**Inspection quadcopter with long endurance**

**Who needs it**
- Power-network and bridge authorities that inspect lines and structures from the air.
- They buy by tender, so limits must be provable. Their own depot staff do the repairs.

**What it does**
- An electric quadcopter carries a stabilised zoom and thermal camera under its nose.
- The camera blocks are already chosen: 30 x 30 mm and 21 x 21 mm, each 60 mm long over the lens.
- It can carry a further 2 kg at the nose.

**Targets**
- 40 minutes of hover without the extra load, with 10% of the charge left.
- At most 7 kg ready to fly without the extra load; one person carries it to site.
- Folded, with its battery in, it fits a 450 mm cube. Open, it stays within a 1.4 m circle.
- Folding, opening and battery changes need no tools.
- The camera pans at least 130 degrees each way, and looks from the horizon to straight down.
- It flies in rain: IP43.
- It survives a 2 g landing with full load, also on one end of the landing gear.
- Depot staff can replace a damaged arm or leg with hand tools.

**Volume and cost**
- 150 aircraft a year.
- Build cost below 5,000 euros without the two camera blocks.

**The maker**
- A small machining and assembly shop.
- It has no dust extraction for carbon fibre, so it can't work it.
- No dedicated tool may cost more than 1,000 euros.

**Design reasoning**

**Loads and power**

1. **Thrust.** I plan for 6.3 kg, or 8.3 kg with the nose load (81 N). Four rotors of 36 N give 144 N, 1.8 times that. The 2 kg hangs 131 mm ahead of the centre and moves the balance forward by 2 x 131 / 8.3 = 32 mm. Each front rotor then holds 22.6 N. Torque follows thrust: 0.9 N m x 22.6 / 36 = 0.57 N m. A stator 8 mm high carries only 0.55 N m continuously, so wind or a climb could overheat it and bring the aircraft down. All four are therefore 12 mm high, for 0.55 x 12 / 8 = 0.82 N m, and add 0.27 kg together. Leaning 30 degrees into the wind takes 0.57 / cos 30° = 0.66 N m, which leaves a quarter more for gusts and climbs.

2. **Rotor size.** Hover power falls as diameter grows. Rotors of 432 mm need about 740 W; 381 mm would need 840 W. On an 800 mm diagonal they leave 134 mm between discs and span 1,232 mm.

3. **Battery against mass.** A six-cell 16 Ah pack holds 355 Wh and weighs 1.95 kg. It gives 0.9 x 355 / 740 h = 26 minutes. A 30 Ah pack at the same energy per kilogram makes the aircraft 8.0 kg, over the limit. Power rises to about 1,060 W, so it still gives only 34 minutes. Any heavier pack would also eat into the reserve of the laden front motors, so I keep the weight, and 16 Ah misses the target. The cells must store more: at least 740 x 40 / 60 / 0.9 = 548 Wh, or 281 Wh/kg instead of 182. Their price, size and peak current are to be checked.

**Arms that fold, and resonate below running speed**

4. **Folding down.** Arms folded level would collide: each is 289 mm from hinge to pod edge, and the hinges on one side are only 225 mm apart. Folded down, they use the height that the legs already need, and the pods hang 20 mm above the ground. The blades fold back along the arms.

5. **Arm tube.** With carbon excluded, the choice is aluminium or phenolic laminate.
   - Full thrust comes at 100 rev/s, so hover is at 100 x √(15.5 / 36) = 66 rev/s, or 71 to 79 laden.
   - With about 0.47 kg at its end, a 22 x 20 aluminium tube resonates near 52 Hz, which the rotors meet in descents and gusts, and a 22 x 18 one near 69 Hz, at hover speed itself.
   - A 22 x 18 phenolic tube (about 7 GPa) resonates near 22 Hz, which the rotors pass while spinning up.
   - Its stress is 36 x 247 x 11 / 6,346 = 15 MPa. The price is flexibility: at full thrust the rotor rises 4 mm and tilts 1.4 degrees.

6. **Hinge lock.** Thrust puts 36 x 0.26 = 9.4 N m on the hinge.
   - The 4 mm pin lies 4.5 mm below the arm's axis, so thrust presses the knuckle onto the fork's floor. About 570 N passes the pin in double shear, or 23 MPa.
   - On the ground the arm wants to fall, so a threaded collar draws the knuckle home. Four turns free it, and it slides back 30 mm.
   - Root and knuckle are 7075.

**A frame of two thin plates**

7. **Plates.** Two 2 mm phenolic plates stand 30 mm apart, with the hinge roots screwed between them. One 4 mm plate weighs the same but has under a hundredth of the bending stiffness. Phenolic is half the weight of aluminium. Ribs over the legs carry landing moments into both plates.

8. **Legs.** One leaning leg a side carries a skid. At 2 g laden each side takes 81 N. With that on one bumper, the 16 x 14 phenolic skid sees 81 x 141 / 166 = 69 MPa at the tee, against roughly 100. It is the most heavily stressed tube of the gear. Plugs fill the leg tubes at their bolts.

**A battery that slides out**

9. **Bay.** Putting the battery on top would mean opening the sealed shell at each change, so it slides into a cage underneath from the tail. The sleeve runs on hard rails, and the plug floats 1 mm to find its socket. Two captive thumb screws free it after 3.75 turns each. The cells sit 42 mm aft: 1.95 x 42 balances about 0.6 kg of gimbal 135 mm ahead.

**A camera that stays level**

10. **Gimbal.** Yaw, roll and pitch use one direct-drive motor design, rated 0.05 N m.
    - Yaw needs most: about 0.45 kg at 45 mm, brought to 180 degrees/s in 0.1 s, takes some 0.03 N m. Pitch imbalance adds only 0.24 x 9.81 x 0.0009 = 0.002 N m.
    - Camera and yoke sit 4.5 mm left of the roll axis to balance the pitch motor.
    - The yaw hub is 62 mm above the roll axis, because the camera sweeps about 60.
    - Four silicone balls isolate it, and two tethers back them up.

**Wires and rain**

11. **Cables.** Two 10 AWG leads feed the power board. Each arm's supply pair and signal cable run inside its tube, coiled so that the fold can draw 15 to 18 mm. Two 1.8 mm cables pass the hollow gimbal shafts, and stops keep them from winding up.

12. **Sealing.** Foam seals the shell and camera, split grommets close the cable holes, and a bulkhead shields the battery's nose. The radio breathes through grilles.

**Making 150 a year**

- Plates, cage and rails: routed from phenolic sheet, with rounded inner corners for the cutter.
- Shell, yoke, camera case and battery caps: sintered PA12. A mould for the shell alone would break the tool limit.
- Pods, nose bracket and gimbal arm: milled aluminium. One pod and one hinge design serve all four corners.
- Shafts, bells, collars and sleeves: turned. Hinge roots and knuckles: turned, then milled.
- Arm, leg and skid tubes, and the battery's box section: sawn to length. Gaskets: cut sheet. Bumpers: pressed in a small two-part mould with a core.
- Bought: stators, magnets, bearings, blades, cells, electronics, cameras, dampers.

**Assembly and service**

1. Build the motors, then the pods and arms; thread each harness from the root.
2. Fit leg ribs, leg sockets and power board to the lower plate, then arms and cage; the cage floor would hide the board's screws.
3. Add the upper plate and autopilot, then close the shell with its two leads plugged.
4. Build the gimbal, drawing the harness through each shaft first, and hang it.
5. Fit legs, propellers and battery.

A leg comes off with one bolt. An arm takes longer: shell and upper plate come off first, so that its root can be lifted out. At the rear, one lower root screw also sits over the cage side, so the cage must come off too.

**Check**

- 40 minutes: missed, 26; about 17 with 2 kg.
- 7 kg: met, 6.3 kg.
- 2 kg at the nose: missed as built. The rotors lift it, with 0.25 N m of continuous torque to spare at each front motor, but the nose bracket has no fixing of its own for it. It needs a locking mount, clear of the camera's sweep and worked out for the 2 g landing; if the load then hangs further forward than 131 mm, the motors must be rated for that too.
- 450 mm cube: met, about 368 x 399 x 395 mm.
- 1.4 m circle: met, 1.23 m.
- No tools to fold, open or change the battery: met.
- Chosen camera blocks: not met yet. They are 60 mm long but drawn 59.5, and the case has exactly 60 mm between its pads and front wall, with nothing for sintering tolerance. The pads must be 0.5 mm lower to restore the drawn gap.
- Pan and tilt: met, 150 degrees each way driven, and 90 down.
- IP43: not met yet. A 1 mm wire enters the 7 mm windows of the rotor bells and the 2.5 mm vents of the motor bases. Both need finer screens, with the motors' cooling worked out again, or the buyer must agree to leave the motors out of the rating. The rest is to be tested.
- 2 g landing: to be tested, skid ends first.
- Hand-tool repair: met for legs; met for arms, but slow.
- Cost: not costed. Parts and labour must be priced before release, with the new cells. Sintered shells, routed laminate and the repeated motor, pod and hinge designs serve it.
- Tools below 1,000 euros each: not shown. The bumper mould needs a quote, and so does an extrusion die if the 80 x 70 x 1 mm box section isn't a stock size.
- Also to be tested: passing the arms' resonance, control with flexible arms, and the front motors' heat in laden flight.

**Too few minutes, and no safe way yet to carry 2 kg**

The model that follows still has the present cells, nose bracket, camera pads and open motors. The mount holds up release, because the load could fall; the cells and motor screens do too, unless the buyer accepts 26 minutes and open motors. The camera pads must also be lowered first.

design.py (build123d, millimetres) builds the pieces and their assembly, and ends with product, the parts list, where each made piece names the folder of its shop programs. Its other words: bodies: what moves as one, the first standing still; joins: how the copies of a body hold; joints: a tree, each at 0 in the pose drawn; stops: copies that meet at the end of a range; couples: gears, screws, belts and cables; cables: drawn only; order: each copy with the way it comes from, and how far; show: about six seconds of the product at work; yearly: how many are made in a year; spec: the ratings, loads, sizes and flows of such a product; drives: what moves each axis; tools: tool points with their payload; balances: it walks, flies, swims or balances. Part 1 of 4:

FILE: design.py
"""Folding inspection quadcopter, 800 mm class, with a three-axis camera gimbal. The nose points to -x."""

import math

from build123d import *


# ---------------------------------------------------------------- sizes

# Layout
ROTOR_XY = 283
ARM_ANGLE = 49  # from the long axis
ARM_Z = 314
CORNERS = {"front left": (-1, -1), "rear left": (1, -1), "rear right": (1, 1), "front right": (-1, 1)}
PLATE = 2
DECK_Z = 297  # underside of the lower plate
BAY_H = 30  # between the two frame plates
DECK_TOP = DECK_Z + PLATE
UPPER_Z = DECK_TOP + BAY_H
UPPER_TOP = UPPER_Z + PLATE

# Screws: pitch, tap drill and clearance hole
PITCH = {2: 0.4, 2.5: 0.45, 3: 0.5, 4: 0.7, 5: 0.8}
CORE = {2: 1.6, 2.5: 2.05, 3: 2.5, 4: 3.3, 5: 4.2}
CLEAR = {2: 2.4, 2.5: 2.9, 3: 3.4, 4: 4.5, 5: 5.5}
SINK_D = 5.6  # countersink for ISO 10642 M2.5
SPOT_D = 5.2  # counterbore for M2.5
SMALL_TAP = 6.5  # depth of a blind M2.5 thread

# Arm tube and folding hinge; x runs outward along the arm from the hinge pin
TUBE_D = 22
TUBE_BORE = 20  # of the legs
ARM_BORE = 18
BOND_PLAY = 0.2  # of what is bonded into a tube
ARM_LEN = 216
SOCKET_BORE = 22.05  # for a 22 mm tube, ground 0 to 0.05 under
LEAD_IN = 0.5
HINGE_REACH = 260  # hinge pin to rotor
PIN_D = 4
PIN_DROP = 4.5
DOWEL_FIT = 0.02  # the holes of dowel pins are reamed so much under
BUSH_D = 6
BUSH_BORE = 4.1  # it closes by 0.03 when it is pressed in
JOINT_D = 26
FORK_W = 14
TONGUE_W = 13.8
FORK_FLOOR = -8
EAR_R = 6.5
DRAG_RING, DRAG_SEAT = (6, 2), (11, 1.5)  # an O-ring in each cheek of the tongue, squeezed by a fifth: 0.8 N m together
THREAD_D, THREAD_PITCH = 28, 1.5  # the root's neck has an M28 x 1.5 thread for the collar
SEAL_SEAT, SEAL_T = 22, 3  # the groove for the foam seal, where the neck passes the shell
NOTCH_R = 14.4  # the shell's notch round that seal
SEAL_FREE = 5  # its width before the notch squeezes it by a third
RING = (25.5, 1.5)  # O-ring that keeps the collar from shaking loose
RING_SEAT, RING_GROOVE = 25.7, (-16.3, -14.3)  # the collar's mouth squeezes it by a fifth
ROOT_D = 40
ROOT_W = 29
ROOT_WAIST = 22
ROOT_FLANGE = 8
ROOT_FACE = -20.5
ROOT_END = -54
ROOT_HOLES = [(x, y) for x in (ROOT_FACE - ROOT_FLANGE / 2, ROOT_END + ROOT_FLANGE / 2) for y in (-9.5, 9.5)]
ROOT_TAP = 7.5
WIRE_BORE = 16
WIRE_END = FORK_FLOOR + 1  # the root's bore ends just inside the fork, and leaves the ears whole for the O-rings
SADDLE_R = 8  # the leads fold over it, about the pin, at three diameters' radius
WAY_W, WAY_R = 9, 3  # their groove in the tongue
WIRE_RISE = 5.2
KNUCKLE_BORE = 16
FLANGE_FROM, FLANGE_TO = EAR_R + 0.2, 11
KNUCKLE_FLOOR, WAY_END = FLANGE_FROM + 1, FLANGE_FROM + 1.5  # where bore and groove meet
TUBE_FROM = 13.2
SPIGOT_D = ARM_BORE - BOND_PLAY
SPIGOT_LEN = 38
SPIGOT_R = 1  # the spigot's foot carries the arm's whole moment; the tube's bore is chamfered to clear it
CROSS_PIN_X, CROSS_PIN_D = 33, 3
FERRULE_D = 24
FERRULE_BORE = 22.1
FERRULE_LEN = 14
COLLAR_D = 32
COLLAR_FROM = -16.5
COLLAR_LEN = TUBE_FROM - COLLAR_FROM
COLLAR_MOUTH, COLLAR_BORE, COLLAR_LIP = 28.1, 26.08, 24.2  # over the O-ring, over the fork, and behind the knuckle's flange
COLLAR_THREAD = (RING_GROOVE[1] - COLLAR_FROM, FORK_FLOOR - COLLAR_FROM)
COLLAR_RELIEF = 2.5
FLUTES = 12
FLUTE_D = 8
FLUTE_DEPTH = 0.7
FLUTE_LEN = 19
COLLAR_BACK = 30  # drawn back so far, it frees the fold

# Motor pod; the origin is on the arm's axis under the rotor
POD_D = 58
POD_BOTTOM = -11
POD_TOP = 13
POD_ROOM = 52
POD_ROOF = 3
COVER_D = 55
COVER_T = 2.5
POD_SOCKET_D = 25
POD_SOCKET_END = -69
POD_FILLET = 5.2
TUBE_END = TUBE_FROM + ARM_LEN - HINGE_REACH
COLLAR_WAY = HINGE_REACH + POD_SOCKET_END - TUBE_FROM  # until it meets the pod
LUG_W = 10
LUG_Z = -17.5
LUG_KNEE = -52
LUG_TOE, LUG_TOE_Z = -36, -12.8
KEY_X, KEY_PIN, KEY_SLOT = -34, (3, 6), 3.05  # a dowel in the lug's toe enters a notch of the tube, and sets the rotor upright within 0.2 degrees
SLIT = 1.5
SLIT_SAW = 50
SLIT_AT = (-58, -32)  # where the saw's centre stops
PINCH_HOLES = [(-64.5, -14.3), (-56, -14.3)]
COVER_HOLES = [(0, -23), (0, 23)]
LENS_W = 18
LENS_TOP = 5
LENS_BACK = 21.5
LENS_HOLLOW = 2.5
LAMP_H = 13
LAMP_T = 1
LAMP_R = 1
LAMP_PADS = (3, -4.3)
PHASE_AT = (-10, 18.5)
PHASE_PITCH = 2.5
PHASE_LEAD = 2
PHASE_SLOT = (10, 5)  # the leads' plugs pass it one by one
ESC_SIZE, ESC_PAD = (34, 22, 6), 0.5
BULLET_D, BULLET_X, BULLET_PITCH, BULLET_UP = 4.2, (-9, 4), 4.4, 8  # its five 3.5 mm bullet plugs: three phases, minus and plus
ESC_SIGNAL, ESC_LAMP = (-12.5, 6.5, 8.5), (6, 11, 3.5)  # its two small sockets
POD_BUSH_X = -24.4

# Rotor motor; z from the top of the pod
MOTOR_D = 56
MOTOR_FLOOR = 2
MOTOR_RIM = 6
RIM_WALL = 2
VENTS, VENT_W = 36, 2.5
FOOT_D, FOOT_H = 31, 5
FOOT_HOLES = [(12.5 * math.cos(math.radians(a)), 12.5 * math.sin(math.radians(a))) for a in (45, 135, 225, 315)]  # motor foot: 4 x M3 on 25
SEAT_D = 12.99  # N7 seat of the 695 bearings, which are pressed in by their outer rings
JOURNAL = 0.01  # the journals are ground so much under, to g6, and slide in by hand
LIP_D = 11
LIP_T = 0.8
SHIM_T = 1  # picked in steps of 0.05, to set the spring's height
SPRING_T, SPRING_FREE, SPRING_ROOM = 0.2, 0.75, 0.5  # a curved washer preloads each pair of bearings with about 10 N
STEM_D = 17
STEM_STEP = 20
SEAT_DEPTH = 21.5
STACK_Z = 7
STACK_H = 12  # 8 would leave the laden front motors no continuous torque to spare
STATOR_D = 47
MAGNETS_D = 53
BELL_SKIRT = 6.5
BELL_EDGE = 27
BELL_CROWN = 28
BELL_TOP = 29
BELL_BOSS = 24
BELL_CEILING = SEAT_DEPTH + SHIM_T + SPRING_ROOM
BELL_WINDOWS = 6
WINDOW_R = 19.5
WINDOW_W = 7
WINDOW_ARC = 24
SHAFT_D = 5
SHAFT_TAIL = 2.3
HEAD_D = 7
HEAD_T = 1
PILOT_D = 4
PILOT_LEN = 3
CLIP_GROOVE = 0.8
PRESS, HEAD_PLAY = 0.03, 0.6
HUB_HOLES = [(-6, 0), (6, 0)]  # propeller seat: 4 mm pilot, 2 x M3 at 12

# Folding propeller; z from the top of the bell
PROP_D = 432
BLADE_PIN = 18
HUB_T = 4
HUB_R = 7
BLADE_T = 4.5
BLADE_BORE = 5
WASHER_T = 1  # nylon, under the blade
BLADE_RING, RING_GAP = (5, 1), 0.8  # an O-ring on top gives the friction
BLADE_ROOM = WASHER_T + BLADE_T + RING_GAP
STRAP_T = 2
HUB_BLOCK = (20, 17)
BLOCK_R = 2
BLADE_NECK = 12
HUB_H = HUB_T + BLADE_ROOM
CAP_D, CAP_H = 5.5, 3
BLADE_ROWS = [(16, 12.2, 0, 4.4), (26, 22, 15, 4.2), (42, 35, 19, 3.8), (62, 40, 16, 3.4), (100, 37, 11.5, 2.8), (140, 30, 8.5, 2.1), (175, 21, 7, 1.5),
    (192, 13, 6.5, 1.1), (PROP_D / 2 - BLADE_PIN, 6, 6, 0.8)]  # from the pin: chord, pitch angle, thickness
BLADE_SWING = 90 + math.degrees(math.atan2(BLADE_PIN - HUB_BLOCK[1] / 2 + BLOCK_R,
    HUB_BLOCK[0] / 2 - BLOCK_R) - math.asin((BLADE_NECK / 2 + BLOCK_R) / math.hypot(BLADE_PIN - HUB_BLOCK[1] / 2 + BLOCK_R, HUB_BLOCK[0] / 2 - BLOCK_R)))

# Shell and frame plates
NOSE_X = -131
TAIL_X = 120
NOSE_W = 46
TAIL_W = 50
WAIST_X = 51
WAIST_Y = 72
LOBE_X = 66
LOBE_Y = 87
CORNER_FACE, CORNER_HALF = -18, 21  # the face that the arm leaves, from the hinge pin
SHELL_WALL = 2
GASKET_T = 2
GASKET_FREE = 3
SEAL_WASHER = 0.5  # nylon, under the shell's screws
LOBE_BEVEL = 3
CORNER_R = 6
SHOULDER_R = 5
SHELL_Z = DECK_TOP + GASKET_T
SHELL_KNEE = 304
SHELL_TOP = 337
CROWN_Z = 355.5
CROWN_FOOT = (-112, 106, 54, 26)  # from, to, half width and corner
CROWN_TOP = (-62, 99, 24, 10)
PANEL, PANEL_Z = (62, 14), 314
CREASE_LEN, CREASE_Z, CREASE_DEPTH = 92, (327, 331.5), 0.7  # along the top of each flank
FRAME_POSTS = [(-34, -60), (34, -60), (34, 60), (-34, 60), (-120, 0), (112, 0)]
POST_D = 6
POST_TAP = 8
HATCH = (116, 66)  # the power board lifts out through it
TRAY = (56, 104)  # bridges the hatch
PUCK_X = 79
PUCK_D = 63
PUCK_FOOT = 364
PUCK_RIM = 385
PUCK_H = 10
NECK_D = 24
PEDESTAL_D = 36
PUCK_SCREWS = [(9 * math.cos(math.radians(a)), 9 * math.sin(math.radians(a))) for a in (0, 120, 240)]
PUCK_WAY, PEDESTAL_T = 12, 3  # the receiver's 10 x 4 plug passes the puck's neck and the shell
SHELL_LIFT = 100  # the shell is held so high while its two leads are plugged
GNSS_D, GNSS_Z = 50, 383
BUTTON_AT = (46, 0)

# Electrics in the frame
BOARD = (96, 62)
BOARD_R = 3
BOARD_T = 1.6
BOARD_GAP = 4
BOARD_HOLES = [(x, y) for x in (-9, 9) for y in (-25, 25)]
BOARD_Z = DECK_TOP + BOARD_GAP
BOARD_TOP = BOARD_Z + BOARD_T
ARM_PLUG_AT = (45, 22)
ARM_PLUG = (30, 15.5, 8.2)
ARM_PINS = (13, 7.2, 2.7)  # XT60PW: from the middle of the pair, pitch and hole
TERMINALS = {5: (-38, -6.8), 4: (-38, 6.8)}  # plus is M5 and minus M4, so that the lugs can't be swapped
TERMINAL, TERMINAL_PINS = (10, 10, 6), (4.435, 1.85)  # REDCUBE THR: pitch and hole of its pins
LUG_T, LUG_BARREL, LUG_RISE = 1, (-17, -8), 2.4
SIGNAL_AT = (17.2, 22.5)
PILOT_PORT = (36, 0)
RADIO_PORT = (0, -17.3)
GIMBAL_PORT = (0, 17.3)
AUTOPILOT, AUTOPILOT_PAD = (54, 39, 16), 2
PILOT_SOCKETS = {"board": (1, -6, 11, 17), "puck": (1, 10, 11, 10), "service": (1, -11, 5, 8), "button": (1, 0, 5, 6), "receiver": (1, 11, 5, 8),
    "radio": (-1, 0, 8, 10)}  # in its end faces: end, y, height and width
SOCKET_DEPTH = 4
RADIO_X = -88
RADIO = (50, 36, 13)
RADIO_HOLES = [(x, y) for x in (-20, 20) for y in (-13, 13)]
FAN_X, FAN_D = -102, 20  # the radio's fan draws outside air up a duct
INLET, OUTLET, OUTLET_AT, VENT_R = (14, 30), (20, 18), (51, 57), 3.2  # windows in the lower plate; the outlet is the barometer's port too
GRILLE_SLOT, GRILLE_WALL, GRILLE_RIM = 0.8, 1.2, 2  # no 1 mm wire passes
RECEIVER_X, RECEIVER = 78, (30, 28, 10)
ANTENNAS = [(-73, -75), (-73, 75), (73, 75)]
ANTENNA_LEN = 209
SMA_HOLE = 6.5  # SMA bulkhead
PORT_AT = (53.5, -54)
PORT = (25, 20, 13)
PORT_PITCH = 18
PORT_WAY = 10  # the port's 8 x 4 plug passes the lower plate
DATA_LEAD = 2
MAIN_GROMMET, GIMBAL_GROMMET = (-80, 0, 20), (-120.5, 22, 13)  # x, y and hole, which the lugs and the gimbal's plug pass
MAIN_LEAD, MAIN_BEND = 5, 15
GIMBAL_LEAD = 1.8
GROMMET_LEN = 4.5
COIL_R, COIL_PITCH, COIL_LEAD = 7, 48, 14  # the leads lie coiled in the tube, with 35 mm in hand; the fold takes 15 to 18
COILS = [(80, 120, 9), (64, 160, 10), (71, 140, 9)]  # of each lead: where it starts, at which angle, and its quarter turns
ARM_LEADS = [(2, 0, 3.2), (-2, 0, 3.2), (0, 1.7, 2)]  # plus, minus and signal: y, z from the middle of the way, and diameter
GROMMET_SPREAD = 1.5  # they lie so much further apart in the grommets

# Battery cage and battery
CAGE_FRONT = -74
CAGE_REAR = 116
CAGE_Y = 41.5
CAGE_H = 77
FLOOR_TOP = DECK_Z - CAGE_H
FLOOR_Z = FLOOR_TOP - PLATE
CAGE_POSTS = [(x, y) for x in (-49, 29, 108) for y in (-46, 46)]
TABS = (-61, -30, 52, 99)
TAB_W = 8
TOP_TAB, TOP_SLOT = 1, 1.2  # the slots in the lower plate are blind, so that no water passes
RELIEF_R = 1.4
BULKHEAD_X = -71
BULKHEAD_TABS = (-26, 26)
BAYS = 5
BAY_FROM = -66
BAY_PITCH = 35
WEB = 5
WINDOW_LOW = 5
WINDOW_HIGH = 60
SIDE_HOLES, SIDE_HOLE_Z = (-25, -14, 17, 73), 67
SIDE_PORT, SIDE_PORT_AT = 6, (90, 69)
SLEEVE = (80, 70)
SLEEVE_WALL = 1
SLEEVE_R = 3
SLEEVE_FROM, SLEEVE_TO = -62, 141
FLOOR_RAIL, FLOOR_RAIL_Y = 4, 19.5  # the pack slides on two hard rails
ROOF_RAIL, ROOF_RAIL_Y = 2, 33  # two more, 1 over the sleeve, keep it off the screw heads
RAIL_W, RAIL_FROM, RAIL_TO = 6, -66, CAGE_REAR - 0.5
RAMP, RAMP_TOE = 14, 0.8  # each rail runs out in a ramp at the cage's mouth
RAIL_TABS = (-44, 64)
BATTERY_Z = FLOOR_TOP + FLOOR_RAIL + SLEEVE[1] / 2
CELLS = (190, 73, 62)
BED_T = 0.5  # the cells lie on the sleeve's floor with their whole face
CELLS_LOW = SLEEVE_WALL + BED_T - SLEEVE[1] / 2
SWELL_PAD = (170, 50, 8)  # soft foam in the 5.5 mm above the cells, which may swell by 8%
CELL_PAD = (70, 30, 3)  # foam at their sides
END_PAD, END_GAP, END_PLATE = 3, 2, 2  # at each end, foam over their whole face, squeezed by a third, and a plate behind it
TAIL_RIBS, END_RIB_T = ((-19, 0, 19), (-13, 9)), 2  # at y and at z: a grid in the tail cap backs its plate
NOSE_CAP, NOSE_WALL, NOSE_SPIGOT = 6, 3, 5  # they leave a wiring bay 8 deep before the front plate
NOSE_FACE, BAY_END = SLEEVE_FROM - NOSE_CAP, SLEEVE_FROM + NOSE_SPIGOT
CELLS_FROM = BAY_END + END_PLATE + END_GAP
BAY_POLE, BAY_LOOP, BAY_POST = 4, -2, 22  # each main lead drops from the plug at this y, and loops round a post at this height, of this diameter
BAY_LEAD_X = BAY_END - 3
PACK_TAB, PACK_TAB_Y, TAB_WINDOW = (1.5, 6), 16, (5, 9)  # the pack's two solder tabs reach through the plate into the bay
TAPS_AT, TAPS_HOLE = (32, 21), 4  # so does its balance lead
BREATHER_AT, BREATHER_D, MEMBRANE = (-29, 24), 4, (10, 0.3)  # the case breathes through a membrane, high behind the bulkhead
CAP_PLAY = 0.3  # bond line of the printed caps
HEADROOM = 1.2  # between the battery's tail cap and the lower plate
SPIGOT_WALL = 1.5
TAIL_DROP = 2  # the tail cap's middle lies so much under the sleeve's
TAIL_CAP, TAIL_R = (85, 2 * (DECK_Z - HEADROOM - BATTERY_Z + TAIL_DROP)), 6
TAIL_STRAIGHT = SLEEVE_TO - CAGE_REAR
TAIL_LEN = 38
TAIL_FACET = (17, 34, 1)  # along the top of each side: from, to and depth
TAIL_END = (56, 50)
SOCKET_Z = 283
SOCKET_EARS = 15.5
POLE_Y = 5.5
BLADE_PLUG, PLUG_PLAY = (18, 7), 1  # the battery's plug floats in its socket
PLUG_FLANGE, PLUG_EARS, PLUG_SINK = (38, 10, 2), 14.5, 2  # it is let into the nose from outside and bedded in sealant
BALANCE, BALANCE_Z = (25, 6, 7), 233  # JST XH socket, potted from behind: seven cell taps and the thermistor
BALANCE_CAP, CAP_SQUEEZE = (29, 9.5, 3), 0.5  # a rubber cap is pushed into a recess over it
CAP_STRAP, CAP_KNOB, CAP_KNOB_Y = 4.5, 7, -29  # the knob at the end of its strap stays in the nose
LATCH_T, LATCH_PAD, LATCH_STEP = 4, 6, 26  # the block, its two ends, and where they begin
LATCH_HOLES = [(x, y) for x in (93, 103) for y in (-13, 13)]
LOCK_HOLES = [(110, -31), (110, 31)]
LOCK_Z = FLOOR_Z - LATCH_PAD  # the knob seats on the block
KNOB_D = 16
KNOB_H = 3
LOCK_M = 5
LOCK_RING, LOCK_NECK, LOCK_GLAND = (3.5, 1), 3.7, (5.3, 1.3)  # an O-ring under the knob keeps it from shaking loose
LOCK_THREAD = 7.6
LOCK_CLIP, LOCK_GROOVE, CLIP_ROOM = (3.2, 7, 0.6), 0.7, 7.6  # a DIN 6799 clip keeps the screw in the block
LOCK_TRAVEL = 3
CLIP_SEAT = LATCH_PAD - LOCK_THREAD + LOCK_TRAVEL
DOG_D, LOCK_LEN = 4, 11  # the dog stands 2.4 deep in its bush, and 1 short of the sleeve
LOCK_BUSH, CHIN_W = (9, 4.5), 14  # in a chin of the tail cap, outside the sleeve
CHIN_GAP = 0.6
CHIN_Z = FLOOR_TOP + CHIN_GAP
CHIN_T = FLOOR_RAIL - CHIN_GAP - CAP_PLAY

# Landing gear
SKID_Z = 15
SKID_D = 16
SKID_BORE = 14
SKID_LEN = 338
SKID_SEAT = 16.03  # for a 16 mm tube, ground 0 to 0.05 under
LEG_Y = 56
LEG_LEAN = 24.5  # degrees
LEG_LEN = 289
LEG_RUN = (DECK_Z - SKID_Z) / math.cos(math.radians(LEG_LEAN))
LEG_FLANGE = 40
LEG_FLANGE_Y = (-13, 17)
LEG_FLANGE_T = 4.5
RIB_X, RIB_PITCH = 16.5, 16  # two ribs over each leg pass its moment to both plates
RIB_W, RIB_T, RIB_HOLE = 24, 6, 10
LEG_HOLES = [(x, y) for x in (-RIB_X, RIB_X) for y in (-RIB_PITCH / 2, RIB_PITCH / 2)]
LEG_BOSS_D = 26
LEG_SHOULDER = 12  # along the leg, from the plate
LEG_BOSS_END = 34  # along the leg
LEG_BOLT = 22  # along the leg
BOLT_FLATS, FLAT_RUN = 25, 5  # across the flats for bolt and nut, and how far they run past the bolt
LEG_PLUG, LEG_PLUG_D = 24, TUBE_BORE - BOND_PLAY  # fills the tube at each bolt
TEE_D = 26
TEE_FOOT_R, TEE_TAPER = 10.5, 9  # its foot is round about the skid, and 4.5 above the bumpers' ground
TEE_BOTTOM = -10
TEE_TOP = 38
TEE_SEAT = 12
TEE_BOLT = 28
LEG_SEAT = LEG_RUN - TEE_SEAT - LEG_LEN
BUMPER_LEN = 35
BUMPER_END = 3
BUMPER_BORE = 15.4
BUMPER_RIBS, BUMPER_WAIST = [(0, 7, 25), (12, 23, 30), (28, 35, 25)], 22  # from, to, diameter

# Gimbal
YAW_X = -131
PITCH_X = -146
GIMBAL_Z = 166  # the yaw hub's underside lies 62 over the roll axis, and the camera sweeps 60.4 about it at any pitch
CAMERA_SHIFT = 4.5  # camera and yoke lie so far left of the roll axis, which balances the pitch motor
YAW_POSE = -5  # degrees
BRACKET_T = 4
BRACKET_BAR = (-112, -92)
PRONG_W = 10
BRACKET_HOLES = [(x, y) for x in (-107, -97) for y in (-26, 26)]
TETHER_HOLES = [(-20, -42), (-20, 42)]
GIMBAL_POSTS, GIMBAL_POST_D = [(x, y) for x in (-27, 27) for y in (-42, 42)], 5
DAMPERS = [(x, y) for x in (-43, 43) for y in (-46, 46)]
DAMPER_D = 14
DAMPER_NECK = 8
DAMPER_H = 11
CRADLE_Z = 259
CARRIER_Z = CRADLE_Z + PLATE + DAMPER_H
GIMBAL_POST_LEN = DECK_Z - BRACKET_T - CRADLE_Z - PLATE
BOX, BOX_H, BOX_R, BOX_WALL = 38, 13, 11, 1.5
BOX_EDGE = 0.8
BOX_BOSS, BOX_FILLET = 5.5, 1.7  # round the yaw screws
CONTROLLER_UP = 5.5  # its board, from the foot of the box
CONTROLLER_HOLES, CONTROLLER_BOSS, CONTROLLER_TAP = [(0, -9), (0, 9)], 5, 4.6
CHIPS, CHIP_PAD, PAD_GAP = (10, 10, 1.8), 1.5, 1.2  # its regulator and video bridge press a thermal pad against the aluminium box
HEAT_BOSS, HEAT_BOSS_Z = 14, CONTROLLER_UP + CHIPS[2] + PAD_GAP  # under the box's roof
CARRIER_HOLE = 20  # the harness coils through it
GIMBAL_PLUG_AT = (2, BOX / 2, 6)  # in the box's right wall
GIMBAL_PLUG = (8, 10, 5, 24)  # M8 circular connector: neck, body, and its length inside and outside
LIMITER_D, LIMITER_BORE, LIMITER_FLANGE = 4, 2.7, (6, 0.5)  # metal sleeves take the screws' load through printed nylon
YOKE_GRIP, CLAMP_RING_T = 4, 2
CAN_H, CAN_BORE = 16, 26
# The three gimbal motors are alike; z from the back of the mount
GM_D = 37
GM_LEN = 20
GM_DISC = 4
GM_STEM = 17
GM_STEP = 18.4
GM_SEAT_D, GM_SEAT = 13.99, 13.5  # N7 seat of the MR148 bearings
GM_SPACER_BORE = 12
GM_STACK_Z = 6
GM_STACK_H = 7
GM_STATOR = 29
GM_MAGNETS = 34
GM_SHAFT = 8
GM_BORE, GM_MOUTH = 6, 0.3  # a plug of the harness passes beside the other cable
GM_TAIL = 3
GM_CLIP, GM_CLIP_GROOVE, CLIP_SHIM = (7.6, 0.8), 0.9, 0.5  # DIN 471 ring, on a shim that keeps it off the outer ring
ENCODER_RING = (12, 1.5)
GM_HEAD = 10
GM_SPRING_T, GM_SPRING_FREE = 0.3, 0.8  # its curved washer is a larger ring than the rotor's, and thicker for the same 10 N
GM_CEILING = GM_SEAT + SHIM_T + SPRING_ROOM
GM_LIP = 11.5
STUD_AT, STUD_D, STUD_TOP = 7.1, 2.5, 16.5  # a stud on the mount runs in an arc of the bell, and stops the axis
ARC_W, ARC_DEPTH = 3, 2
YAW_STOP, TILT_STOP = 155, 95  # degrees each way; the controller keeps to 150 in yaw, 85 in roll and 90 in pitch
GM_HOLES = [(15.5 * math.cos(math.radians(a)), 15.5 * math.sin(math.radians(a))) for a in (0, 120, 240)]
GM_BELL_HOLES = [(11 * math.cos(math.radians(a)), 11 * math.sin(math.radians(a))) for a in (60, 180, 300)]
GM_BOARD_HOLES = [(-10.4, 0), (10.4, 0)]
GM_LEAD = (0, -11)
GM_LEAD_HOLE = 2.5
GM_BOARD_D, GM_BOARD_BORE = 25, 10
GM_BOARD_GAP = 4
GM_BOARD_T = 1
HARNESS, BRANCH = 1.8, 1.2  # two cables pass each shaft, supply with bus and video; thinner ones branch to the thermal camera
FLAT_PLUG, FLAT_SOCKET = (3, 5, 1.8), (3.5, 6, 2.8)  # each ends in a keyed, latching plug for 3 A: depth, width and height
# Their sockets: x and y of the mouth, height of the face that it stands on, which way that face looks along z, and the mouth along y
BOARD_SOCKETS = {"feed": (-6.4, 4, -GM_BOARD_GAP - GM_BOARD_T, -1, -1), "shaft": (0, 6.5, -GM_BOARD_GAP - GM_BOARD_T, -1, -1)}
BEND = 3 * HARNESS
IN_SHAFT, IN_GROOVE = BOARD_SOCKETS["shaft"][1] - BEND, 1.4  # the two cables lie so far off the middle
SHAFT_SEAL, SHAFT_SEAL_DEEP = (GM_BORE + 0.3, 3.5), 2.5  # in the roll and pitch shafts, behind the harness's bend into the yoke's open groove
CONTROLLER_SOCKETS = {"plug": (-8.5, -1, 0, 1, -1), "supply": (7, 1, -GM_BOARD_T, -1, 1), "video": (-7, -1, -GM_BOARD_T, -1, -1)}
ZOOM_SIDE, THERMAL_SIDE = 30, 21  # of the two camera blocks
ZOOM_SOCKETS = {name: (x, 12, s * ZOOM_SIDE / 2, s, 1) for name, x, s in (("supply", -11, 1), ("video", 11, 1), ("link", 22, -1))}
THERMAL_SOCKETS = {name: (x, -5, -THERMAL_SIDE / 2, -1, 1) for name, x in (("supply", 0), ("link", 12))}
YAW_BACK = CARRIER_Z - CAN_H
YAW_HUB = 8
ROLL_BACK = -78
ROLL_HUB = 10
ROLL_COVER = 2
YAW_ARM_W = 16
YAW_FILLET = 5.2
GROOVE_SAW = 50
YOKE_Y = 47
YOKE_T, IDLER_T = 6, 5
YOKE_BACK = 5
YOKE_KNEE = 39
IDLER_ARM = 13
MOTOR_ARM = 22
IDLER_BOSS = 14
GROOVE, YOKE_GROOVE = 5, 4.4  # cable ways in the yaw arm and in the yoke
GROOVE_R = 6  # the harness bends over its floor
STRIP_T, STRIP_UP = 6, 2.4  # a rubber strip closes the yaw arm's groove above the harness
CAMERA = (66, 92, 46)
CAMERA_WALL = 2
CAMERA_SEAM = -41
SEAM_GAP, SEAM_FREE = 1, 1.5  # its foam gasket, squeezed by a third
SEAM_LIP, SEAM_SCREWS = 3.5, 5.5
SENSOR_BACK = 29  # the sensors stand on pads
CAMERA_BEVEL = 5
LID_FACE = (56, 41, 4)  # the lid is bevelled all round
WELL_RIM = (49, 3)  # stands proud round the pitch motor
ZOOM_Y = -24
ZOOM_WINDOW = 27
THERMAL_Y = 4
THERMAL_WINDOW = 19
CAMERA_SCREWS = [(-15, 1), (15, 1), (0, -1)]  # x, and top or bottom
IDLER_CAP = 13
IDLER_D = 4
IDLER_M, IDLER_INSERT = 5, 6  # the pin screws into a heat-set insert
IDLER_NECK, IDLER_RELIEF = 3.8, 1.3
IDLER_KEY, KEY_PLAY = (2, 2.5), 0.05  # its hexagon socket
IDLER_SEAT = 9.03

# ---------------------------------------------------------------- features

UP = (Align.CENTER, Align.CENTER, Align.MIN)
X, Y, Z = Vector(1, 0, 0), Vector(0, 1, 0), Vector(0, 0, 1)


def boss(d, start, way, length, mode=Mode.ADD):
    with Locations(Plane(start, z_dir=way)):
        Cylinder(d / 2, length, align=UP, mode=mode)


def bore(d, start, way, depth):
    boss(d, start, way, depth, Mode.SUBTRACT)


def tapped(m, start, way, depth):
    """A blind thread, with the tap drill three pitches deeper."""
    bore(m, start, way, depth)
    bore(CORE[m], start, way, depth + 3 * PITCH[m])


def lead_in(d, start, way, size=LEAD_IN):
    with Locations(Plane(start, z_dir=way)):
        Cone(d / 2 + size, d / 2, size, align=UP, mode=Mode.SUBTRACT)


def countersink(start, way):
    lead_in(CLEAR[2.5], start, way, (SINK_D - CLEAR[2.5]) / 2)


def block(x, y, z, mode=Mode.ADD):
    with Locations((sum(x) / 2, sum(y) / 2, sum(z) / 2)):
        Box(abs(x[1] - x[0]), abs(y[1] - y[0]), abs(z[1] - z[0]), mode=mode)


def outline(points, plane=Plane.XY, r=0):
    with BuildSketch(plane) as sketch:
        with BuildLine():
            Polyline(*points, close=True)
        make_face()
        if r:
            fillet(sketch.vertices(), r)
    return sketch.sketch


def rounded(w, h, r, plane):
    with BuildSketch(plane) as sketch:
        RectangleRounded(w, h, r)
    return sketch.sketch


def turned(profile, axis=Axis.Z):
    """Revolves (diameter, length) points about Z or X."""
    revolve(outline([(d / 2, z) if axis == Axis.Z else (z, d / 2) for d, z in profile], Plane.XZ), axis)


def sleeve(d, hole, length, edge=0.2):
    with BuildPart() as part:
        turned([(hole, 0), (d - 2 * edge, 0), (d, edge), (d, length - edge), (d - 2 * edge, length), (hole, length)])
    return part.part


# ---------------------------------------------------------------- places

ARMS = [Pos(sx * ROTOR_XY, sy * ROTOR_XY, ARM_Z) * Rot(0, 0, sy * (ARM_ANGLE if sx > 0 else 180 - ARM_ANGLE)) for sx, sy in CORNERS.values()]
HINGES = [arm * Pos(-HINGE_REACH, 0, 0) for arm in ARMS]
MOTORS = [arm * Pos(0, 0, POD_TOP) for arm in ARMS]
PROPS = [motor * Pos(0, 0, BELL_TOP) for motor in MOTORS]
BLADES = [Rot(0, 0, turn) * Pos(BLADE_PIN, 0, HUB_T + WASHER_T) for turn in (90, 270)]
ARM_PLUGS = [Pos(sx * ARM_PLUG_AT[0], sy * ARM_PLUG_AT[1], 0) * Rot(0, 0, 90 + 90 * sx) for sx, sy in CORNERS.values()]
SIDES = [Rot(0, 0, 180), Rot(0, 0, 0)]  # left, right
SOCKETS = [side * Pos(0, LEG_Y, DECK_Z) for side in SIDES]
LEGS = [socket * Rot(LEG_LEAN, 0, 0) for socket in SOCKETS]
TEES = [leg * Pos(0, 0, -LEG_RUN) for leg in LEGS]
CROSS_BOLTS = [p for leg, foot in zip(LEGS, TEES) for p in (leg * Pos(0, 0, -LEG_BOLT) * Rot(0, 0, -90), foot * Pos(0, 0, TEE_BOLT))]  # each lies along its y
YAW_FOOT = Pos(YAW_X, 0, GIMBAL_Z)
YAW = YAW_FOOT * Rot(0, 0, YAW_POSE)
PITCH_AT = YAW * Pos(PITCH_X - YAW_X, -CAMERA_SHIFT, 0)
GIMBAL_MOTORS = [Plane((YAW_X, 0, YAW_BACK), X, -Z).location, YAW * Plane((ROLL_BACK - YAW_X, 0, 0), Y, -X).location,
    PITCH_AT * Plane((0, YOKE_Y - GM_LEN, 0), X, Y).location]
GIMBAL_BELLS = [GIMBAL_MOTORS[0] * Rot(0, 0, -YAW_POSE), *GIMBAL_MOTORS[1:]]  # the cable groove runs along each bell's x
FLIP, ALONG_X = Rot(180, 0, 0), Rot(0, 90, 0)


def point(place, *local):
    return (place * Pos(*local)).position


def heading(place, *local):
    return (point(place, *local) - place.position).normalized()


ROOT_BOLTS = [tuple(point(hinge, x, y, 0))[:2] for hinge in HINGES for x, y in ROOT_HOLES]
LEG_BOLTS = [tuple(point(socket, x, y, 0))[:2] for socket in SOCKETS for x, y in LEG_HOLES]
TRAY_BOLTS, RIB_BOLTS = LEG_BOLTS[::2], LEG_BOLTS[1::2]
PORT_HOLES = [(PORT_AT[0] + s * PORT_PITCH / 2, PORT_AT[1]) for s in (-1, 1)]


def body_plan(inset=0.0, lobe=0.0):
    """The shell's outline, drawn in by inset all round, and the four lobes by so much more."""
    hinge, slope = HINGES[2], math.tan(math.radians(ARM_ANGLE))
    inner, outer = point(hinge, CORNER_FACE, -CORNER_HALF, 0), point(hinge, CORNER_FACE, CORNER_HALF, 0)
    lobe_y = LOBE_Y - lobe
    corner = [(inner.X, inner.Y), (outer.X + (outer.Y - lobe_y) * slope, lobe_y), (LOBE_X, lobe_y), (WAIST_X, WAIST_Y)]
    half = [(TAIL_X, TAIL_W), *corner, *[(-x, y) for x, y in corner[::-1]], (-inner.X + 2, NOSE_W), (NOSE_X + 4, NOSE_W), (NOSE_X, NOSE_W - 6)]
    ring = [Vector(p) for p in half + [(x, -y) for x, y in half[::-1]]]
    points = []
    for before, here, after in zip(ring[-1:] + ring[:-1], ring, ring[1:] + ring[:1]):
        a, b = Z.cross(here - before).normalized(), Z.cross(after - here).normalized()
        points.append(tuple(here + (a + b) * (inset / (1 + a.dot(b))))[:2])
    return points


def body_outline(plane, inset=0.0, lobe=0.0):
    return outline(body_plan(inset, lobe), plane, CORNER_R - inset)


def octagon(x0, x1, y, corner, inset=0.0):
    x0, x1, y = x0 + inset, x1 - inset, y - inset
    half = [(x1, y - corner), (x1 - corner, y), (x0 + corner, y), (x0, y - corner)]
    return half + [(a, -b) for a, b in half[::-1]]


def tab_slots():
    """Slots for the tabs of the cage's sides and bulkhead, in the lower plate and in the floor."""
    with BuildSketch() as sketch:
        with Locations(*[(x, s * CAGE_Y) for x in TABS for s in (-1, 1)]):
            SlotCenterToCenter(TAB_W + 0.2, PLATE + 0.2)
        with Locations(*[(BULKHEAD_X, y) for y in BULKHEAD_TABS]):
            SlotCenterToCenter(TAB_W + 0.2, PLATE + 0.2, rotation=90)
    return sketch.sketch


def rail_slots(y, z):
    """Blind slots for the tabs of a pair of rails."""
    with BuildSketch(Plane.XY.offset(z)) as sketch:
        with Locations(*[(x, s * y) for x in RAIL_TABS for s in (-1, 1)]):
            RectangleRounded(TAB_W + 5.6, RAIL_W + 0.2, 1)
    return sketch.sketch


def tabbed(x0, x1, tabs, y, high):
    """The edge of a plate from x0 to x1 with its tabs; a round relief lies at each side of a tab."""
    s = math.copysign(TAB_W / 2, x1 - x0)
    return [p for x in sorted(tabs, reverse=x1 < x0) for p in ((x - s, y), (x - s, y + high), (x + s, y + high), (x + s, y))]


def tab_reliefs(tabs):
    with BuildSketch() as sketch:
        with Locations(*[(x + s * (TAB_W / 2 + RELIEF_R), y) for x in tabs for s in (-1, 1) for y in (0, CAGE_H)]):
            Circle(RELIEF_R)
    return sketch.sketch


# ---------------------------------------------------------------- frame

def make_lower_plate():
    with BuildPart() as part:
        extrude(body_outline(Plane.XY, lobe=LOBE_BEVEL), PLATE, dir=Z)
        with Locations(*ROOT_BOLTS, *FRAME_POSTS, *CAGE_POSTS, *LEG_BOLTS, *BRACKET_HOLES, *BOARD_HOLES, *PORT_HOLES):
            Hole(CLEAR[3] / 2)
        with Locations(*ANTENNAS):
            Hole(SMA_HOLE / 2)  # SMA bulkhead
        for x, y, d in (MAIN_GROMMET, GIMBAL_GROMMET, (*PORT_AT, PORT_WAY)):
            bore(d, (x, y, 0), Z, PLATE)
        for size, where in ((INLET, (FAN_X, 0)), (OUTLET, OUTLET_AT)):
            extrude(rounded(*size, VENT_R, Plane((*where, 0))), PLATE, mode=Mode.SUBTRACT)
        extrude(tab_slots(), TOP_SLOT, mode=Mode.SUBTRACT)
        extrude(rail_slots(ROOF_RAIL_Y, 0), TOP_SLOT, mode=Mode.SUBTRACT)
    return part.part


def make_upper_plate():
    with BuildPart() as part:
        extrude(body_outline(Plane.XY, SHELL_WALL + 0.8, LOBE_BEVEL), PLATE, dir=Z)
        with Locations(*ROOT_BOLTS, *FRAME_POSTS, *LEG_BOLTS):
            Hole(CLEAR[3] / 2)
        with Locations(*[(RADIO_X + x, y) for x, y in RADIO_HOLES]):
            Hole(CLEAR[2.5] / 2)
        extrude(rounded(*HATCH, 6, Plane.XY), PLATE, mode=Mode.SUBTRACT)
    return part.part


def make_autopilot_tray():
    """Screwed to the legs' ribs, it also carries their thrust across the hatch."""
    with BuildPart() as part:
        extrude(rounded(*TRAY, 6, Plane.XY), PLATE)
        with Locations(*TRAY_BOLTS):
            Hole(CLEAR[3] / 2)
    return part.part


def make_leg_rib():
    """Flat: x across the aircraft, y up from the lower plate."""
    with BuildPart() as part:
        with BuildSketch(), Locations((0, BAY_H / 2)):
            RectangleRounded(RIB_W, BAY_H, 1)
            Circle(RIB_HOLE / 2, mode=Mode.SUBTRACT)
        extrude(amount=RIB_T)
        for x in (-RIB_PITCH / 2, RIB_PITCH / 2):
            tapped(3, (x, 0, RIB_T / 2), Y, POST_TAP)
            tapped(3, (x, BAY_H, RIB_T / 2), -Y, POST_TAP)
    return part.part


def post(d, length, m, depth):
    with BuildPart() as part:
        add(sleeve(d, 0, length, 0.3))
        tapped(m, (0, 0, 0), Z, depth)
        tapped(m, (0, 0, length), -Z, depth)
    return part.part


def make_frame_post():
    return post(POST_D, BAY_H, 3, POST_TAP)


def shell_block(inset, lobe, low, high):
    """The body between two heights, with its round shoulder."""
    with BuildPart() as part:
        extrude(body_outline(Plane.XY.offset(low - SHELL_Z), inset, lobe), high - low, dir=Z)
        fillet(part.edges().group_by(Axis.Z)[-1], SHOULDER_R - inset)
    return part.part


def make_shell():
    at = lambda z: Plane.XY.offset(z - SHELL_Z)
    level = lambda z: z - SHELL_Z
    roof = SHELL_TOP - SHELL_WALL
    with BuildPart() as part:
        add(shell_block(0, 0, SHELL_KNEE, SHELL_TOP))
        loft([body_outline(at(SHELL_Z), lobe=LOBE_BEVEL), body_outline(at(SHELL_KNEE))], ruled=True)
        loft([outline(octagon(*CROWN_FOOT), at(SHELL_TOP)), outline(octagon(*CROWN_TOP), at(CROWN_Z))], ruled=True)
        with Locations((PUCK_X, 0, level(CROWN_Z))):
            Cone(PEDESTAL_D / 2, NECK_D / 2 + 1, PUCK_FOOT - CROWN_Z, align=UP)
        add(shell_block(SHELL_WALL, LOBE_BEVEL, SHELL_Z, roof), mode=Mode.SUBTRACT)
        loft([outline(octagon(*CROWN_FOOT, 1), at(roof)), outline(octagon(*CROWN_TOP, 1), at(CROWN_Z - SHELL_WALL))], ruled=True, mode=Mode.SUBTRACT)
        bore(NECK_D - 1, (PUCK_X, 0, level(CROWN_Z - SHELL_WALL)), Z, PUCK_FOOT - PEDESTAL_T - CROWN_Z + SHELL_WALL)
        for x, y in FRAME_POSTS:
            boss(8, (x, y, level(UPPER_TOP)), Z, roof - UPPER_TOP)
            bore(CLEAR[3], (x, y, level(UPPER_TOP)), Z, SHELL_TOP - UPPER_TOP)
        for hinge in HINGES:  # the shell drops over the seals on the hinge roots
            with BuildSketch(Plane(Pos(0, 0, -SHELL_Z) * hinge * Pos(ROOT_FACE - 1, 0, 0) * ALONG_X)):
                Circle(NOTCH_R)
                Rectangle(BAY_H, 2 * NOTCH_R, align=(Align.MIN, Align.CENTER))
            extrude(amount=5, mode=Mode.SUBTRACT)
        for s in (-1, 1):  # name panels and creases
            with BuildSketch(Plane((0, s * WAIST_Y, level(PANEL_Z)), X, (0, -s, 0))):
                RectangleRounded(*PANEL, 4)
            extrude(amount=0.5, mode=Mode.SUBTRACT)
            low, high = map(level, CREASE_Z)
            extrude(outline([(s * WAIST_Y, low), (s * (WAIST_Y - CREASE_DEPTH), low + 1), (s * WAIST_Y, high)], Plane.YZ), CREASE_LEN / 2, both=True, mode=Mode.SUBTRACT)
        for x, y in PUCK_SCREWS:
            bore(2.6, (PUCK_X + x, y, level(PUCK_FOOT)), -Z, PEDESTAL_T)
        bore(PUCK_WAY, (PUCK_X, 0, level(PUCK_FOOT)), -Z, PEDESTAL_T)
        bore(7.4, (*BUTTON_AT, level(CROWN_Z)), -Z, 3)
    return part.part


def make_shell_gasket():  # closed-cell foam, which the shell squeezes by a third
    with BuildPart() as part:
        extrude(body_outline(Plane.XY, lobe=LOBE_BEVEL), GASKET_FREE, dir=Z)
        extrude(body_outline(Plane.XY, SHELL_WALL + 0.3, LOBE_BEVEL), GASKET_FREE, dir=Z, mode=Mode.SUBTRACT)
    return part.part


def make_neck_seal():
    """Closed-cell foam, stretched over the root's neck; it stands on the shell's gasket and fills the shell's notch."""
    r = (SEAL_SEAT / 2 + NOTCH_R + SEAL_FREE) / 2
    with BuildPart() as part:
        with BuildSketch():
            Circle(r)
            Rectangle(2 * r, r, align=(Align.CENTER, Align.MAX))
            with Locations((0, SHELL_Z - ARM_Z)):
                Rectangle(2 * r, r, align=(Align.CENTER, Align.MAX), mode=Mode.SUBTRACT)
            Circle(r - SEAL_FREE, mode=Mode.SUBTRACT)
        extrude(amount=SEAL_T)
    return part.part

def vent(window, mouth, high):
    """A grille that fills a window of the lower plate, and a chimney on the plate; z from its underside."""
    section = lambda size, more, z: rounded(size[0] + 2 * more, size[1] + 2 * more, VENT_R + more, Plane.XY.offset(z))
    inside = -CAP_PLAY - GRILLE_WALL
    with BuildPart() as part:
        extrude(section(window, -CAP_PLAY, 0), PLATE)
        loft([section(window, GRILLE_RIM, PLATE), section(mouth, GRILLE_WALL, high)])
        loft([section(window, inside, GRILLE_WALL), section(window, inside, PLATE), section(window, GRILLE_RIM - GRILLE_WALL, PLATE + 2), section(mouth, 0, high)],
            ruled=True, mode=Mode.SUBTRACT)
        with GridLocations(1, 2 * GRILLE_SLOT, 1, int((window[1] + 2 * inside - 1) / (2 * GRILLE_SLOT))):
            Box(window[0] + 2 * inside - 0.8, GRILLE_SLOT, GRILLE_WALL, align=UP, mode=Mode.SUBTRACT)
    return part.part


def make_air_duct():
    """Leads outside air to the radio's fan: about 0.4 litres a second, which keeps the bay 12 K over ambient."""
    return vent(INLET, (FAN_D, FAN_D + 4), UPPER_Z - RADIO[2] - CAP_PLAY - DECK_Z)


def make_outlet_grille():
    return vent(OUTLET, [v + 2 * (GRILLE_RIM - GRILLE_WALL) for v in OUTLET], PLATE + 5)


def make_puck_base():
    rim, ledge = PUCK_RIM - PUCK_FOOT, GNSS_Z - PUCK_FOOT
    with BuildPart() as part:
        turned([(PUCK_WAY, 0), (NECK_D + 2, 0), (NECK_D, 2), (NECK_D, rim - 9), (NECK_D + 6, rim - 6), (PUCK_D, rim - 1), (PUCK_D, rim), (PUCK_D - 4.2, rim),
            (PUCK_D - 4.2, rim + 3), (PUCK_D - 7.4, rim + 3), (PUCK_D - 7.4, rim), (GNSS_D + 0.6, rim), (GNSS_D + 0.6, ledge + 0.8), (GNSS_D - 5, ledge + 0.8),
            (NECK_D + 2, rim - 4), (NECK_D - 6, rim - 8), (PUCK_WAY, rim - 10)])
        for x, y in PUCK_SCREWS:
            bore(1.75, (x, y, 0), Z, 8)
    return part.part


def make_puck_cap():
    with BuildPart() as part:
        boss(PUCK_D, (0, 0, 0), Z, PUCK_H)
        fillet(part.edges().sort_by(Axis.Z)[-1], 3)
        bore(PUCK_D - 3.6, (0, 0, 0), Z, PUCK_H - SHELL_WALL)
    return part.part


# ---------------------------------------------------------------- battery cage and battery

def make_cage_side():
    """Flat: x as in the aircraft, y up from the floor."""
    notch = min(ROOT_BOLTS, key=lambda p: (abs(p[1] - CAGE_Y), -p[0]))
    with BuildPart() as part:
        extrude(outline([(CAGE_FRONT, 0), *tabbed(CAGE_FRONT, CAGE_REAR, TABS, 0, -PLATE), (CAGE_REAR, 0), (CAGE_REAR, CAGE_H),
            *tabbed(CAGE_REAR, CAGE_FRONT, TABS, CAGE_H, TOP_TAB), (CAGE_FRONT, CAGE_H)]), PLATE, dir=Z)
        extrude(tab_reliefs(TABS), PLATE, mode=Mode.SUBTRACT)
        with BuildSketch():
            with Locations((abs(notch[0]), CAGE_H)):
                SlotOverall(10, 5)  # clears a screw head
            with Locations(SIDE_PORT_AT):
                RectangleRounded(SIDE_PORT, SIDE_PORT, 1.5)
        extrude(amount=PLATE, mode=Mode.SUBTRACT)
        for bay in range(BAYS):
            left, right = BAY_FROM + bay * BAY_PITCH + WEB / 2, BAY_FROM + (bay + 1) * BAY_PITCH - WEB / 2
            extrude(outline([(left, WINDOW_LOW), (right - WEB / 2, WINDOW_LOW), (left, WINDOW_HIGH - WEB)], r=1.6), PLATE, dir=Z, mode=Mode.SUBTRACT)
            extrude(outline([(right, WINDOW_HIGH), (left + WEB / 2, WINDOW_HIGH), (right, WINDOW_LOW + WEB)], r=1.6), PLATE, dir=Z, mode=Mode.SUBTRACT)
        with Locations(*[(x, SIDE_HOLE_Z) for x in SIDE_HOLES]):
            Hole(CLEAR[3] / 2)
    return part.part


def make_cage_floor():
    with BuildPart() as part:
        with BuildSketch():
            with Locations(((CAGE_FRONT - 2 + CAGE_REAR) / 2, 0)):
                RectangleRounded(CAGE_REAR - CAGE_FRONT + 2, 2 * CAGE_Y + 6, 2)
            with Locations(*CAGE_POSTS):
                Circle(4.2)
        extrude(amount=PLATE)
        with Locations(*CAGE_POSTS):
            Hole(CLEAR[3] / 2)
        with Locations(*LATCH_HOLES):
            Hole(CLEAR[2.5] / 2)
        with Locations(*LOCK_HOLES):
            Hole(CLIP_ROOM / 2)
        extrude(tab_slots(), PLATE, mode=Mode.SUBTRACT)
        extrude(rail_slots(FLOOR_RAIL_Y, PLATE - TOP_SLOT), TOP_SLOT, mode=Mode.SUBTRACT)
    return part.part


def make_bulkhead():
    """Flat: x across the aircraft, y up from the floor. It shields the battery's nose from the rain."""
    half, socket = CAGE_Y - PLATE / 2 - 0.1, SOCKET_Z - FLOOR_TOP
    with BuildPart() as part:
        extrude(outline([(-half, 0), *tabbed(-half, half, BULKHEAD_TABS, 0, -PLATE), (half, 0), (half, CAGE_H), *tabbed(half, -half, BULKHEAD_TABS, CAGE_H, TOP_TAB),
            (-half, CAGE_H)]), PLATE, dir=Z)
        extrude(tab_reliefs(BULKHEAD_TABS), PLATE, mode=Mode.SUBTRACT)
        with BuildSketch():
            with Locations((0, CAGE_H)):
                SlotOverall(28, 6)
            with Locations((0, socket)):
                RectangleRounded(*[v + 2 * PLUG_PLAY + 1.5 for v in BLADE_PLUG], 2)
        extrude(amount=PLATE, mode=Mode.SUBTRACT)
        with Locations((-SOCKET_EARS, socket), (SOCKET_EARS, socket)):
            Hole(CLEAR[2.5] / 2)
    return part.part


def make_cage_post():
    return post(POST_D, CAGE_H, 3, POST_TAP)


def rail(high):
    """Flat: x as in the aircraft, y from the plate that it is bonded to."""
    tabs = [(x + s * (TAB_W / 2 + out), out - TOP_TAB) for x in RAIL_TABS for s, out in ((-1, TOP_TAB), (-1, 0), (1, 0), (1, TOP_TAB))]
    with BuildPart() as part:
        with BuildSketch() as side:
            Polygon((RAIL_FROM, 0), *tabs, (RAIL_TO, 0), (RAIL_TO, RAMP_TOE), (RAIL_TO - RAMP, high), (RAIL_FROM, high), align=None)
            fillet(side.vertices().filter_by(lambda v: RAIL_FROM < v.X < RAIL_TO and abs(v.Y) < 0.1), 1.7)
        extrude(amount=RAIL_W)
    return part.part


def make_floor_rail():
    return rail(FLOOR_RAIL)


def make_roof_rail():
    return rail(ROOF_RAIL)


def make_latch_block():
    """z runs down from the cage's floor."""
    front, bar = LATCH_HOLES[0][0] - 5, LOCK_HOLES[0][0] - 6
    stem, reach = LATCH_HOLES[1][1] + 5, LOCK_HOLES[1][1] + 6
    half = [(front, stem), (bar - 6, stem), (bar, stem + 6), (bar, reach), (CAGE_REAR - 0.5, reach)]
    with BuildPart() as part:
        extrude(outline([(x - LOCK_HOLES[0][0], y) for x, y in half + [(x, -y) for x, y in half[::-1]]], r=4), LATCH_PAD, dir=Z)
        block((-reach, reach), (-LATCH_STEP, LATCH_STEP), (LATCH_T, LATCH_PAD), Mode.SUBTRACT)
        for holes, m in ((LATCH_HOLES, 2.5), (LOCK_HOLES, LOCK_M)):
            with Locations(*[(x - LOCK_HOLES[0][0], y) for x, y in holes]):
                Hole(m / 2)
        for _, y in LOCK_HOLES:
            bore(CLIP_ROOM, (0, y, 0), Z, CLIP_SEAT)
            bore(LOCK_GLAND[0], (0, y, LATCH_PAD), -Z, LOCK_GLAND[1])
            lead_in(LOCK_GLAND[0], (0, y, LATCH_PAD), -Z, 0.3)
    return part.part


def make_thumb_screw():
    """Its dog enters a bush of the battery's tail cap, and presses on nothing: the knob seats on the latch block."""
    neck, dog = LOCK_GLAND[1], LOCK_THREAD + LOCK_GROOVE
    with BuildPart() as part:
        turned([(0, -KNOB_H), (KNOB_D - 0.6, -KNOB_H), (KNOB_D, 0.3 - KNOB_H), (KNOB_D, -0.3), (KNOB_D - 0.6, 0), (LOCK_NECK, 0), (LOCK_NECK, neck), (LOCK_M, neck),
            (LOCK_M, LOCK_THREAD - 0.5), (DOG_D, LOCK_THREAD), (LOCK_CLIP[0], LOCK_THREAD), (LOCK_CLIP[0], dog), (DOG_D, dog), (DOG_D, LOCK_LEN - LEAD_IN),
            (DOG_D - 2 * LEAD_IN, LOCK_LEN), (0, LOCK_LEN)])
    return part.part


def make_lock_bush():
    return sleeve(*LOCK_BUSH, CHIN_T)


def battery_section(x, inset):
    return rounded(SLEEVE[0] - 2 * inset, SLEEVE[1] - 2 * inset, max(SLEEVE_R - inset, 0.5), Plane.YZ.offset(x))


def make_battery_sleeve():
    with BuildPart() as part:
        extrude(battery_section(SLEEVE_FROM, 0), SLEEVE_TO - SLEEVE_FROM)
        extrude(battery_section(SLEEVE_FROM, SLEEVE_WALL), SLEEVE_TO - SLEEVE_FROM, mode=Mode.SUBTRACT)
    return part.part


def balance_cap_outline(plane, less=0.0):
    with BuildSketch(plane) as sketch:
        RectangleRounded(BALANCE_CAP[0] - 2 * less, BALANCE_CAP[1] - 2 * less, 1.5 - less)
        Rectangle(-CAP_KNOB_Y, CAP_STRAP - 2 * less, align=(Align.MAX, Align.CENTER))
        with Locations((CAP_KNOB_Y, 0)):
            Circle(CAP_KNOB / 2 - less)
    return sketch.sketch


def make_battery_nose():
    """Its wiring bay takes the loops that let the leads be soldered with the nose off; rim and posts back the front plate."""
    front, floor, inset = NOSE_FACE, NOSE_FACE + NOSE_WALL, SLEEVE_WALL + CAP_PLAY
    plug, balance, inside = SOCKET_Z - BATTERY_Z, BALANCE_Z - BATTERY_Z, SLEEVE[1] / 2 - inset - SPIGOT_WALL
    flange, collar = PLUG_SINK + PLUG_FLANGE[2], BALANCE_CAP[0] / 2 + 1
    with BuildPart() as part:
        loft([battery_section(front, 1.5), battery_section(floor, 0), battery_section(SLEEVE_FROM, 0)], ruled=True)
        extrude(battery_section(SLEEVE_FROM, inset), NOSE_SPIGOT)
        extrude(battery_section(floor, inset + SPIGOT_WALL), BAY_END - floor, mode=Mode.SUBTRACT)
        block((floor, front + flange + SPIGOT_WALL), (-PLUG_FLANGE[0] / 2 - 2, PLUG_FLANGE[0] / 2 + 2), (plug - PLUG_FLANGE[1] / 2 - 2, inside))  # backs the plug
        block((floor, BAY_END), (-collar, collar), (-inside, balance + BALANCE_CAP[1] / 2 + 1))  # holds the balance socket
        block((SLEEVE_FROM, BAY_END), (1.5 - BALANCE[0] / 2, collar), (balance - 1.5, balance + 1.5), Mode.SUBTRACT)  # for its pins and its lead
        block((floor, floor + SPIGOT_WALL), (CAP_KNOB_Y - CAP_KNOB / 2 - 1, -collar), (-inside, balance + CAP_KNOB / 2 + 1))
        for s in (-1, 1):
            boss(BAY_POST, (floor, s * (BAY_POLE + MAIN_BEND), BAY_LOOP), X, BAY_END - floor)
            bore(BAY_POST - 2 * END_RIB_T, (floor, s * (BAY_POLE + MAIN_BEND), BAY_LOOP), X, BAY_END - floor)
            boss(6, (floor, s * PLUG_EARS, plug), X, BAY_END - floor)
            bore(1.75, (front, s * PLUG_EARS, plug), X, BAY_END - SPIGOT_WALL - front)
        for (w, h), z, depth in ((PLUG_FLANGE[:2], plug, flange), (BLADE_PLUG, plug, NOSE_CAP), (BALANCE[:2], balance, BALANCE_CAP[2] + BALANCE[2])):
            extrude(rounded(w + 2 * CAP_PLAY, h + 2 * CAP_PLAY, CAP_PLAY, Plane((front, 0, z), Y, X)), depth, mode=Mode.SUBTRACT)
        extrude(balance_cap_outline(Plane((front, 0, balance), Y, X), CAP_SQUEEZE), BALANCE_CAP[2], mode=Mode.SUBTRACT)
        bore(6, (front, collar, balance), X, BALANCE_CAP[2] / 2)  # for a fingernail
        bore(BREATHER_D, (front, *BREATHER_AT), X, NOSE_WALL)
        bore(MEMBRANE[0] + 1, (front, *BREATHER_AT), X, 2 * MEMBRANE[1])
    return part.part


def make_balance_cap():
    with BuildPart() as part:
        extrude(balance_cap_outline(Plane.XY), BALANCE_CAP[2])
    return part.part


def make_battery_tail():
    """It laps over the sleeve, so that nothing stands in the cells' way."""
    wall, chin, side, (low, high, deep) = 2, CHIN_Z - BATTERY_Z, TAIL_CAP[0] / 2, TAIL_FACET
    section = lambda size, x, less: rounded(size[0] - 2 * less, size[1] - 2 * less, TAIL_R - less, Plane((CAGE_REAR + x, 0, -TAIL_DROP), Y, X))
    with BuildPart() as part:
        loft([section(TAIL_CAP, 0, 0), section(TAIL_CAP, TAIL_STRAIGHT, 0), section(TAIL_END, TAIL_LEN, 0)], ruled=True)
        fillet(part.edges().group_by(Axis.X)[-1], wall)
        extrude(battery_section(CAGE_REAR, -CAP_PLAY), TAIL_STRAIGHT, mode=Mode.SUBTRACT)
        with BuildPart(mode=Mode.SUBTRACT):  # the pockets between the ribs
            loft([battery_section(SLEEVE_TO, wall + 1), section(TAIL_END, TAIL_LEN - wall, 1)], ruled=True)
            with Locations(*[(SLEEVE_TO, y, 0) for y in TAIL_RIBS[0]]):
                Box(TAIL_LEN, END_RIB_T, SLEEVE[1], mode=Mode.SUBTRACT)
            with Locations(*[(SLEEVE_TO, 0, z) for z in TAIL_RIBS[1]]):
                Box(TAIL_LEN, SLEEVE[0], END_RIB_T, mode=Mode.SUBTRACT)
        for s in (-1, 1):
            facet = [(side, low), (side - deep, high), (side - deep, high + TAIL_R), (side + 1, high + TAIL_R), (side + 1, low)]
            extrude(outline([(s * y, z) for y, z in facet], Plane.YZ.offset(CAGE_REAR)), TAIL_LEN, dir=X, mode=Mode.SUBTRACT)
        for x, y in LOCK_HOLES:
            block((x, CAGE_REAR), (y - CHIN_W / 2, y + CHIN_W / 2), (chin, chin + CHIN_T))
            boss(CHIN_W, (x, y, chin), Z, CHIN_T)
            bore(LOCK_BUSH[0] + 0.2, (x, y, chin), Z, CHIN_T)
    return part.part


def make_cell_bed():
    return make_slab((*CELLS[:2], BED_T), 3)


def make_swell_pad():
    return make_slab(SWELL_PAD, 3)


def make_cell_pad():
    return make_slab(CELL_PAD, 3)


def end_sheet(size, middle, thick):
    """Flat: x across the pack, y up from the sleeve's middle. Both ends take the same, with the windows for the pack's tabs and balance lead."""
    with BuildPart() as part:
        with BuildSketch():
            with Locations((0, middle)):
                RectangleRounded(*size, 2)
            with Locations(*[(s * (PACK_TAB_Y - PACK_TAB[0] / 2), BAY_LOOP + MAIN_BEND) for s in (-1, 1)]):
                RectangleRounded(*TAB_WINDOW, 1.6, mode=Mode.SUBTRACT)
            with Locations(TAPS_AT):
                Circle(TAPS_HOLE / 2, mode=Mode.SUBTRACT)
        extrude(amount=thick)
    return part.part


def make_end_plate():
    """Spreads the cells' weight over their whole end: 0.09 MPa at 20 g, 0.65 at 150 g."""
    return end_sheet([v - 2 * (SLEEVE_WALL + CAP_PLAY) for v in SLEEVE], 0, END_PLATE)


def make_end_pad():
    return end_sheet(CELLS[1:], CELLS_LOW + CELLS[2] / 2, END_PAD)
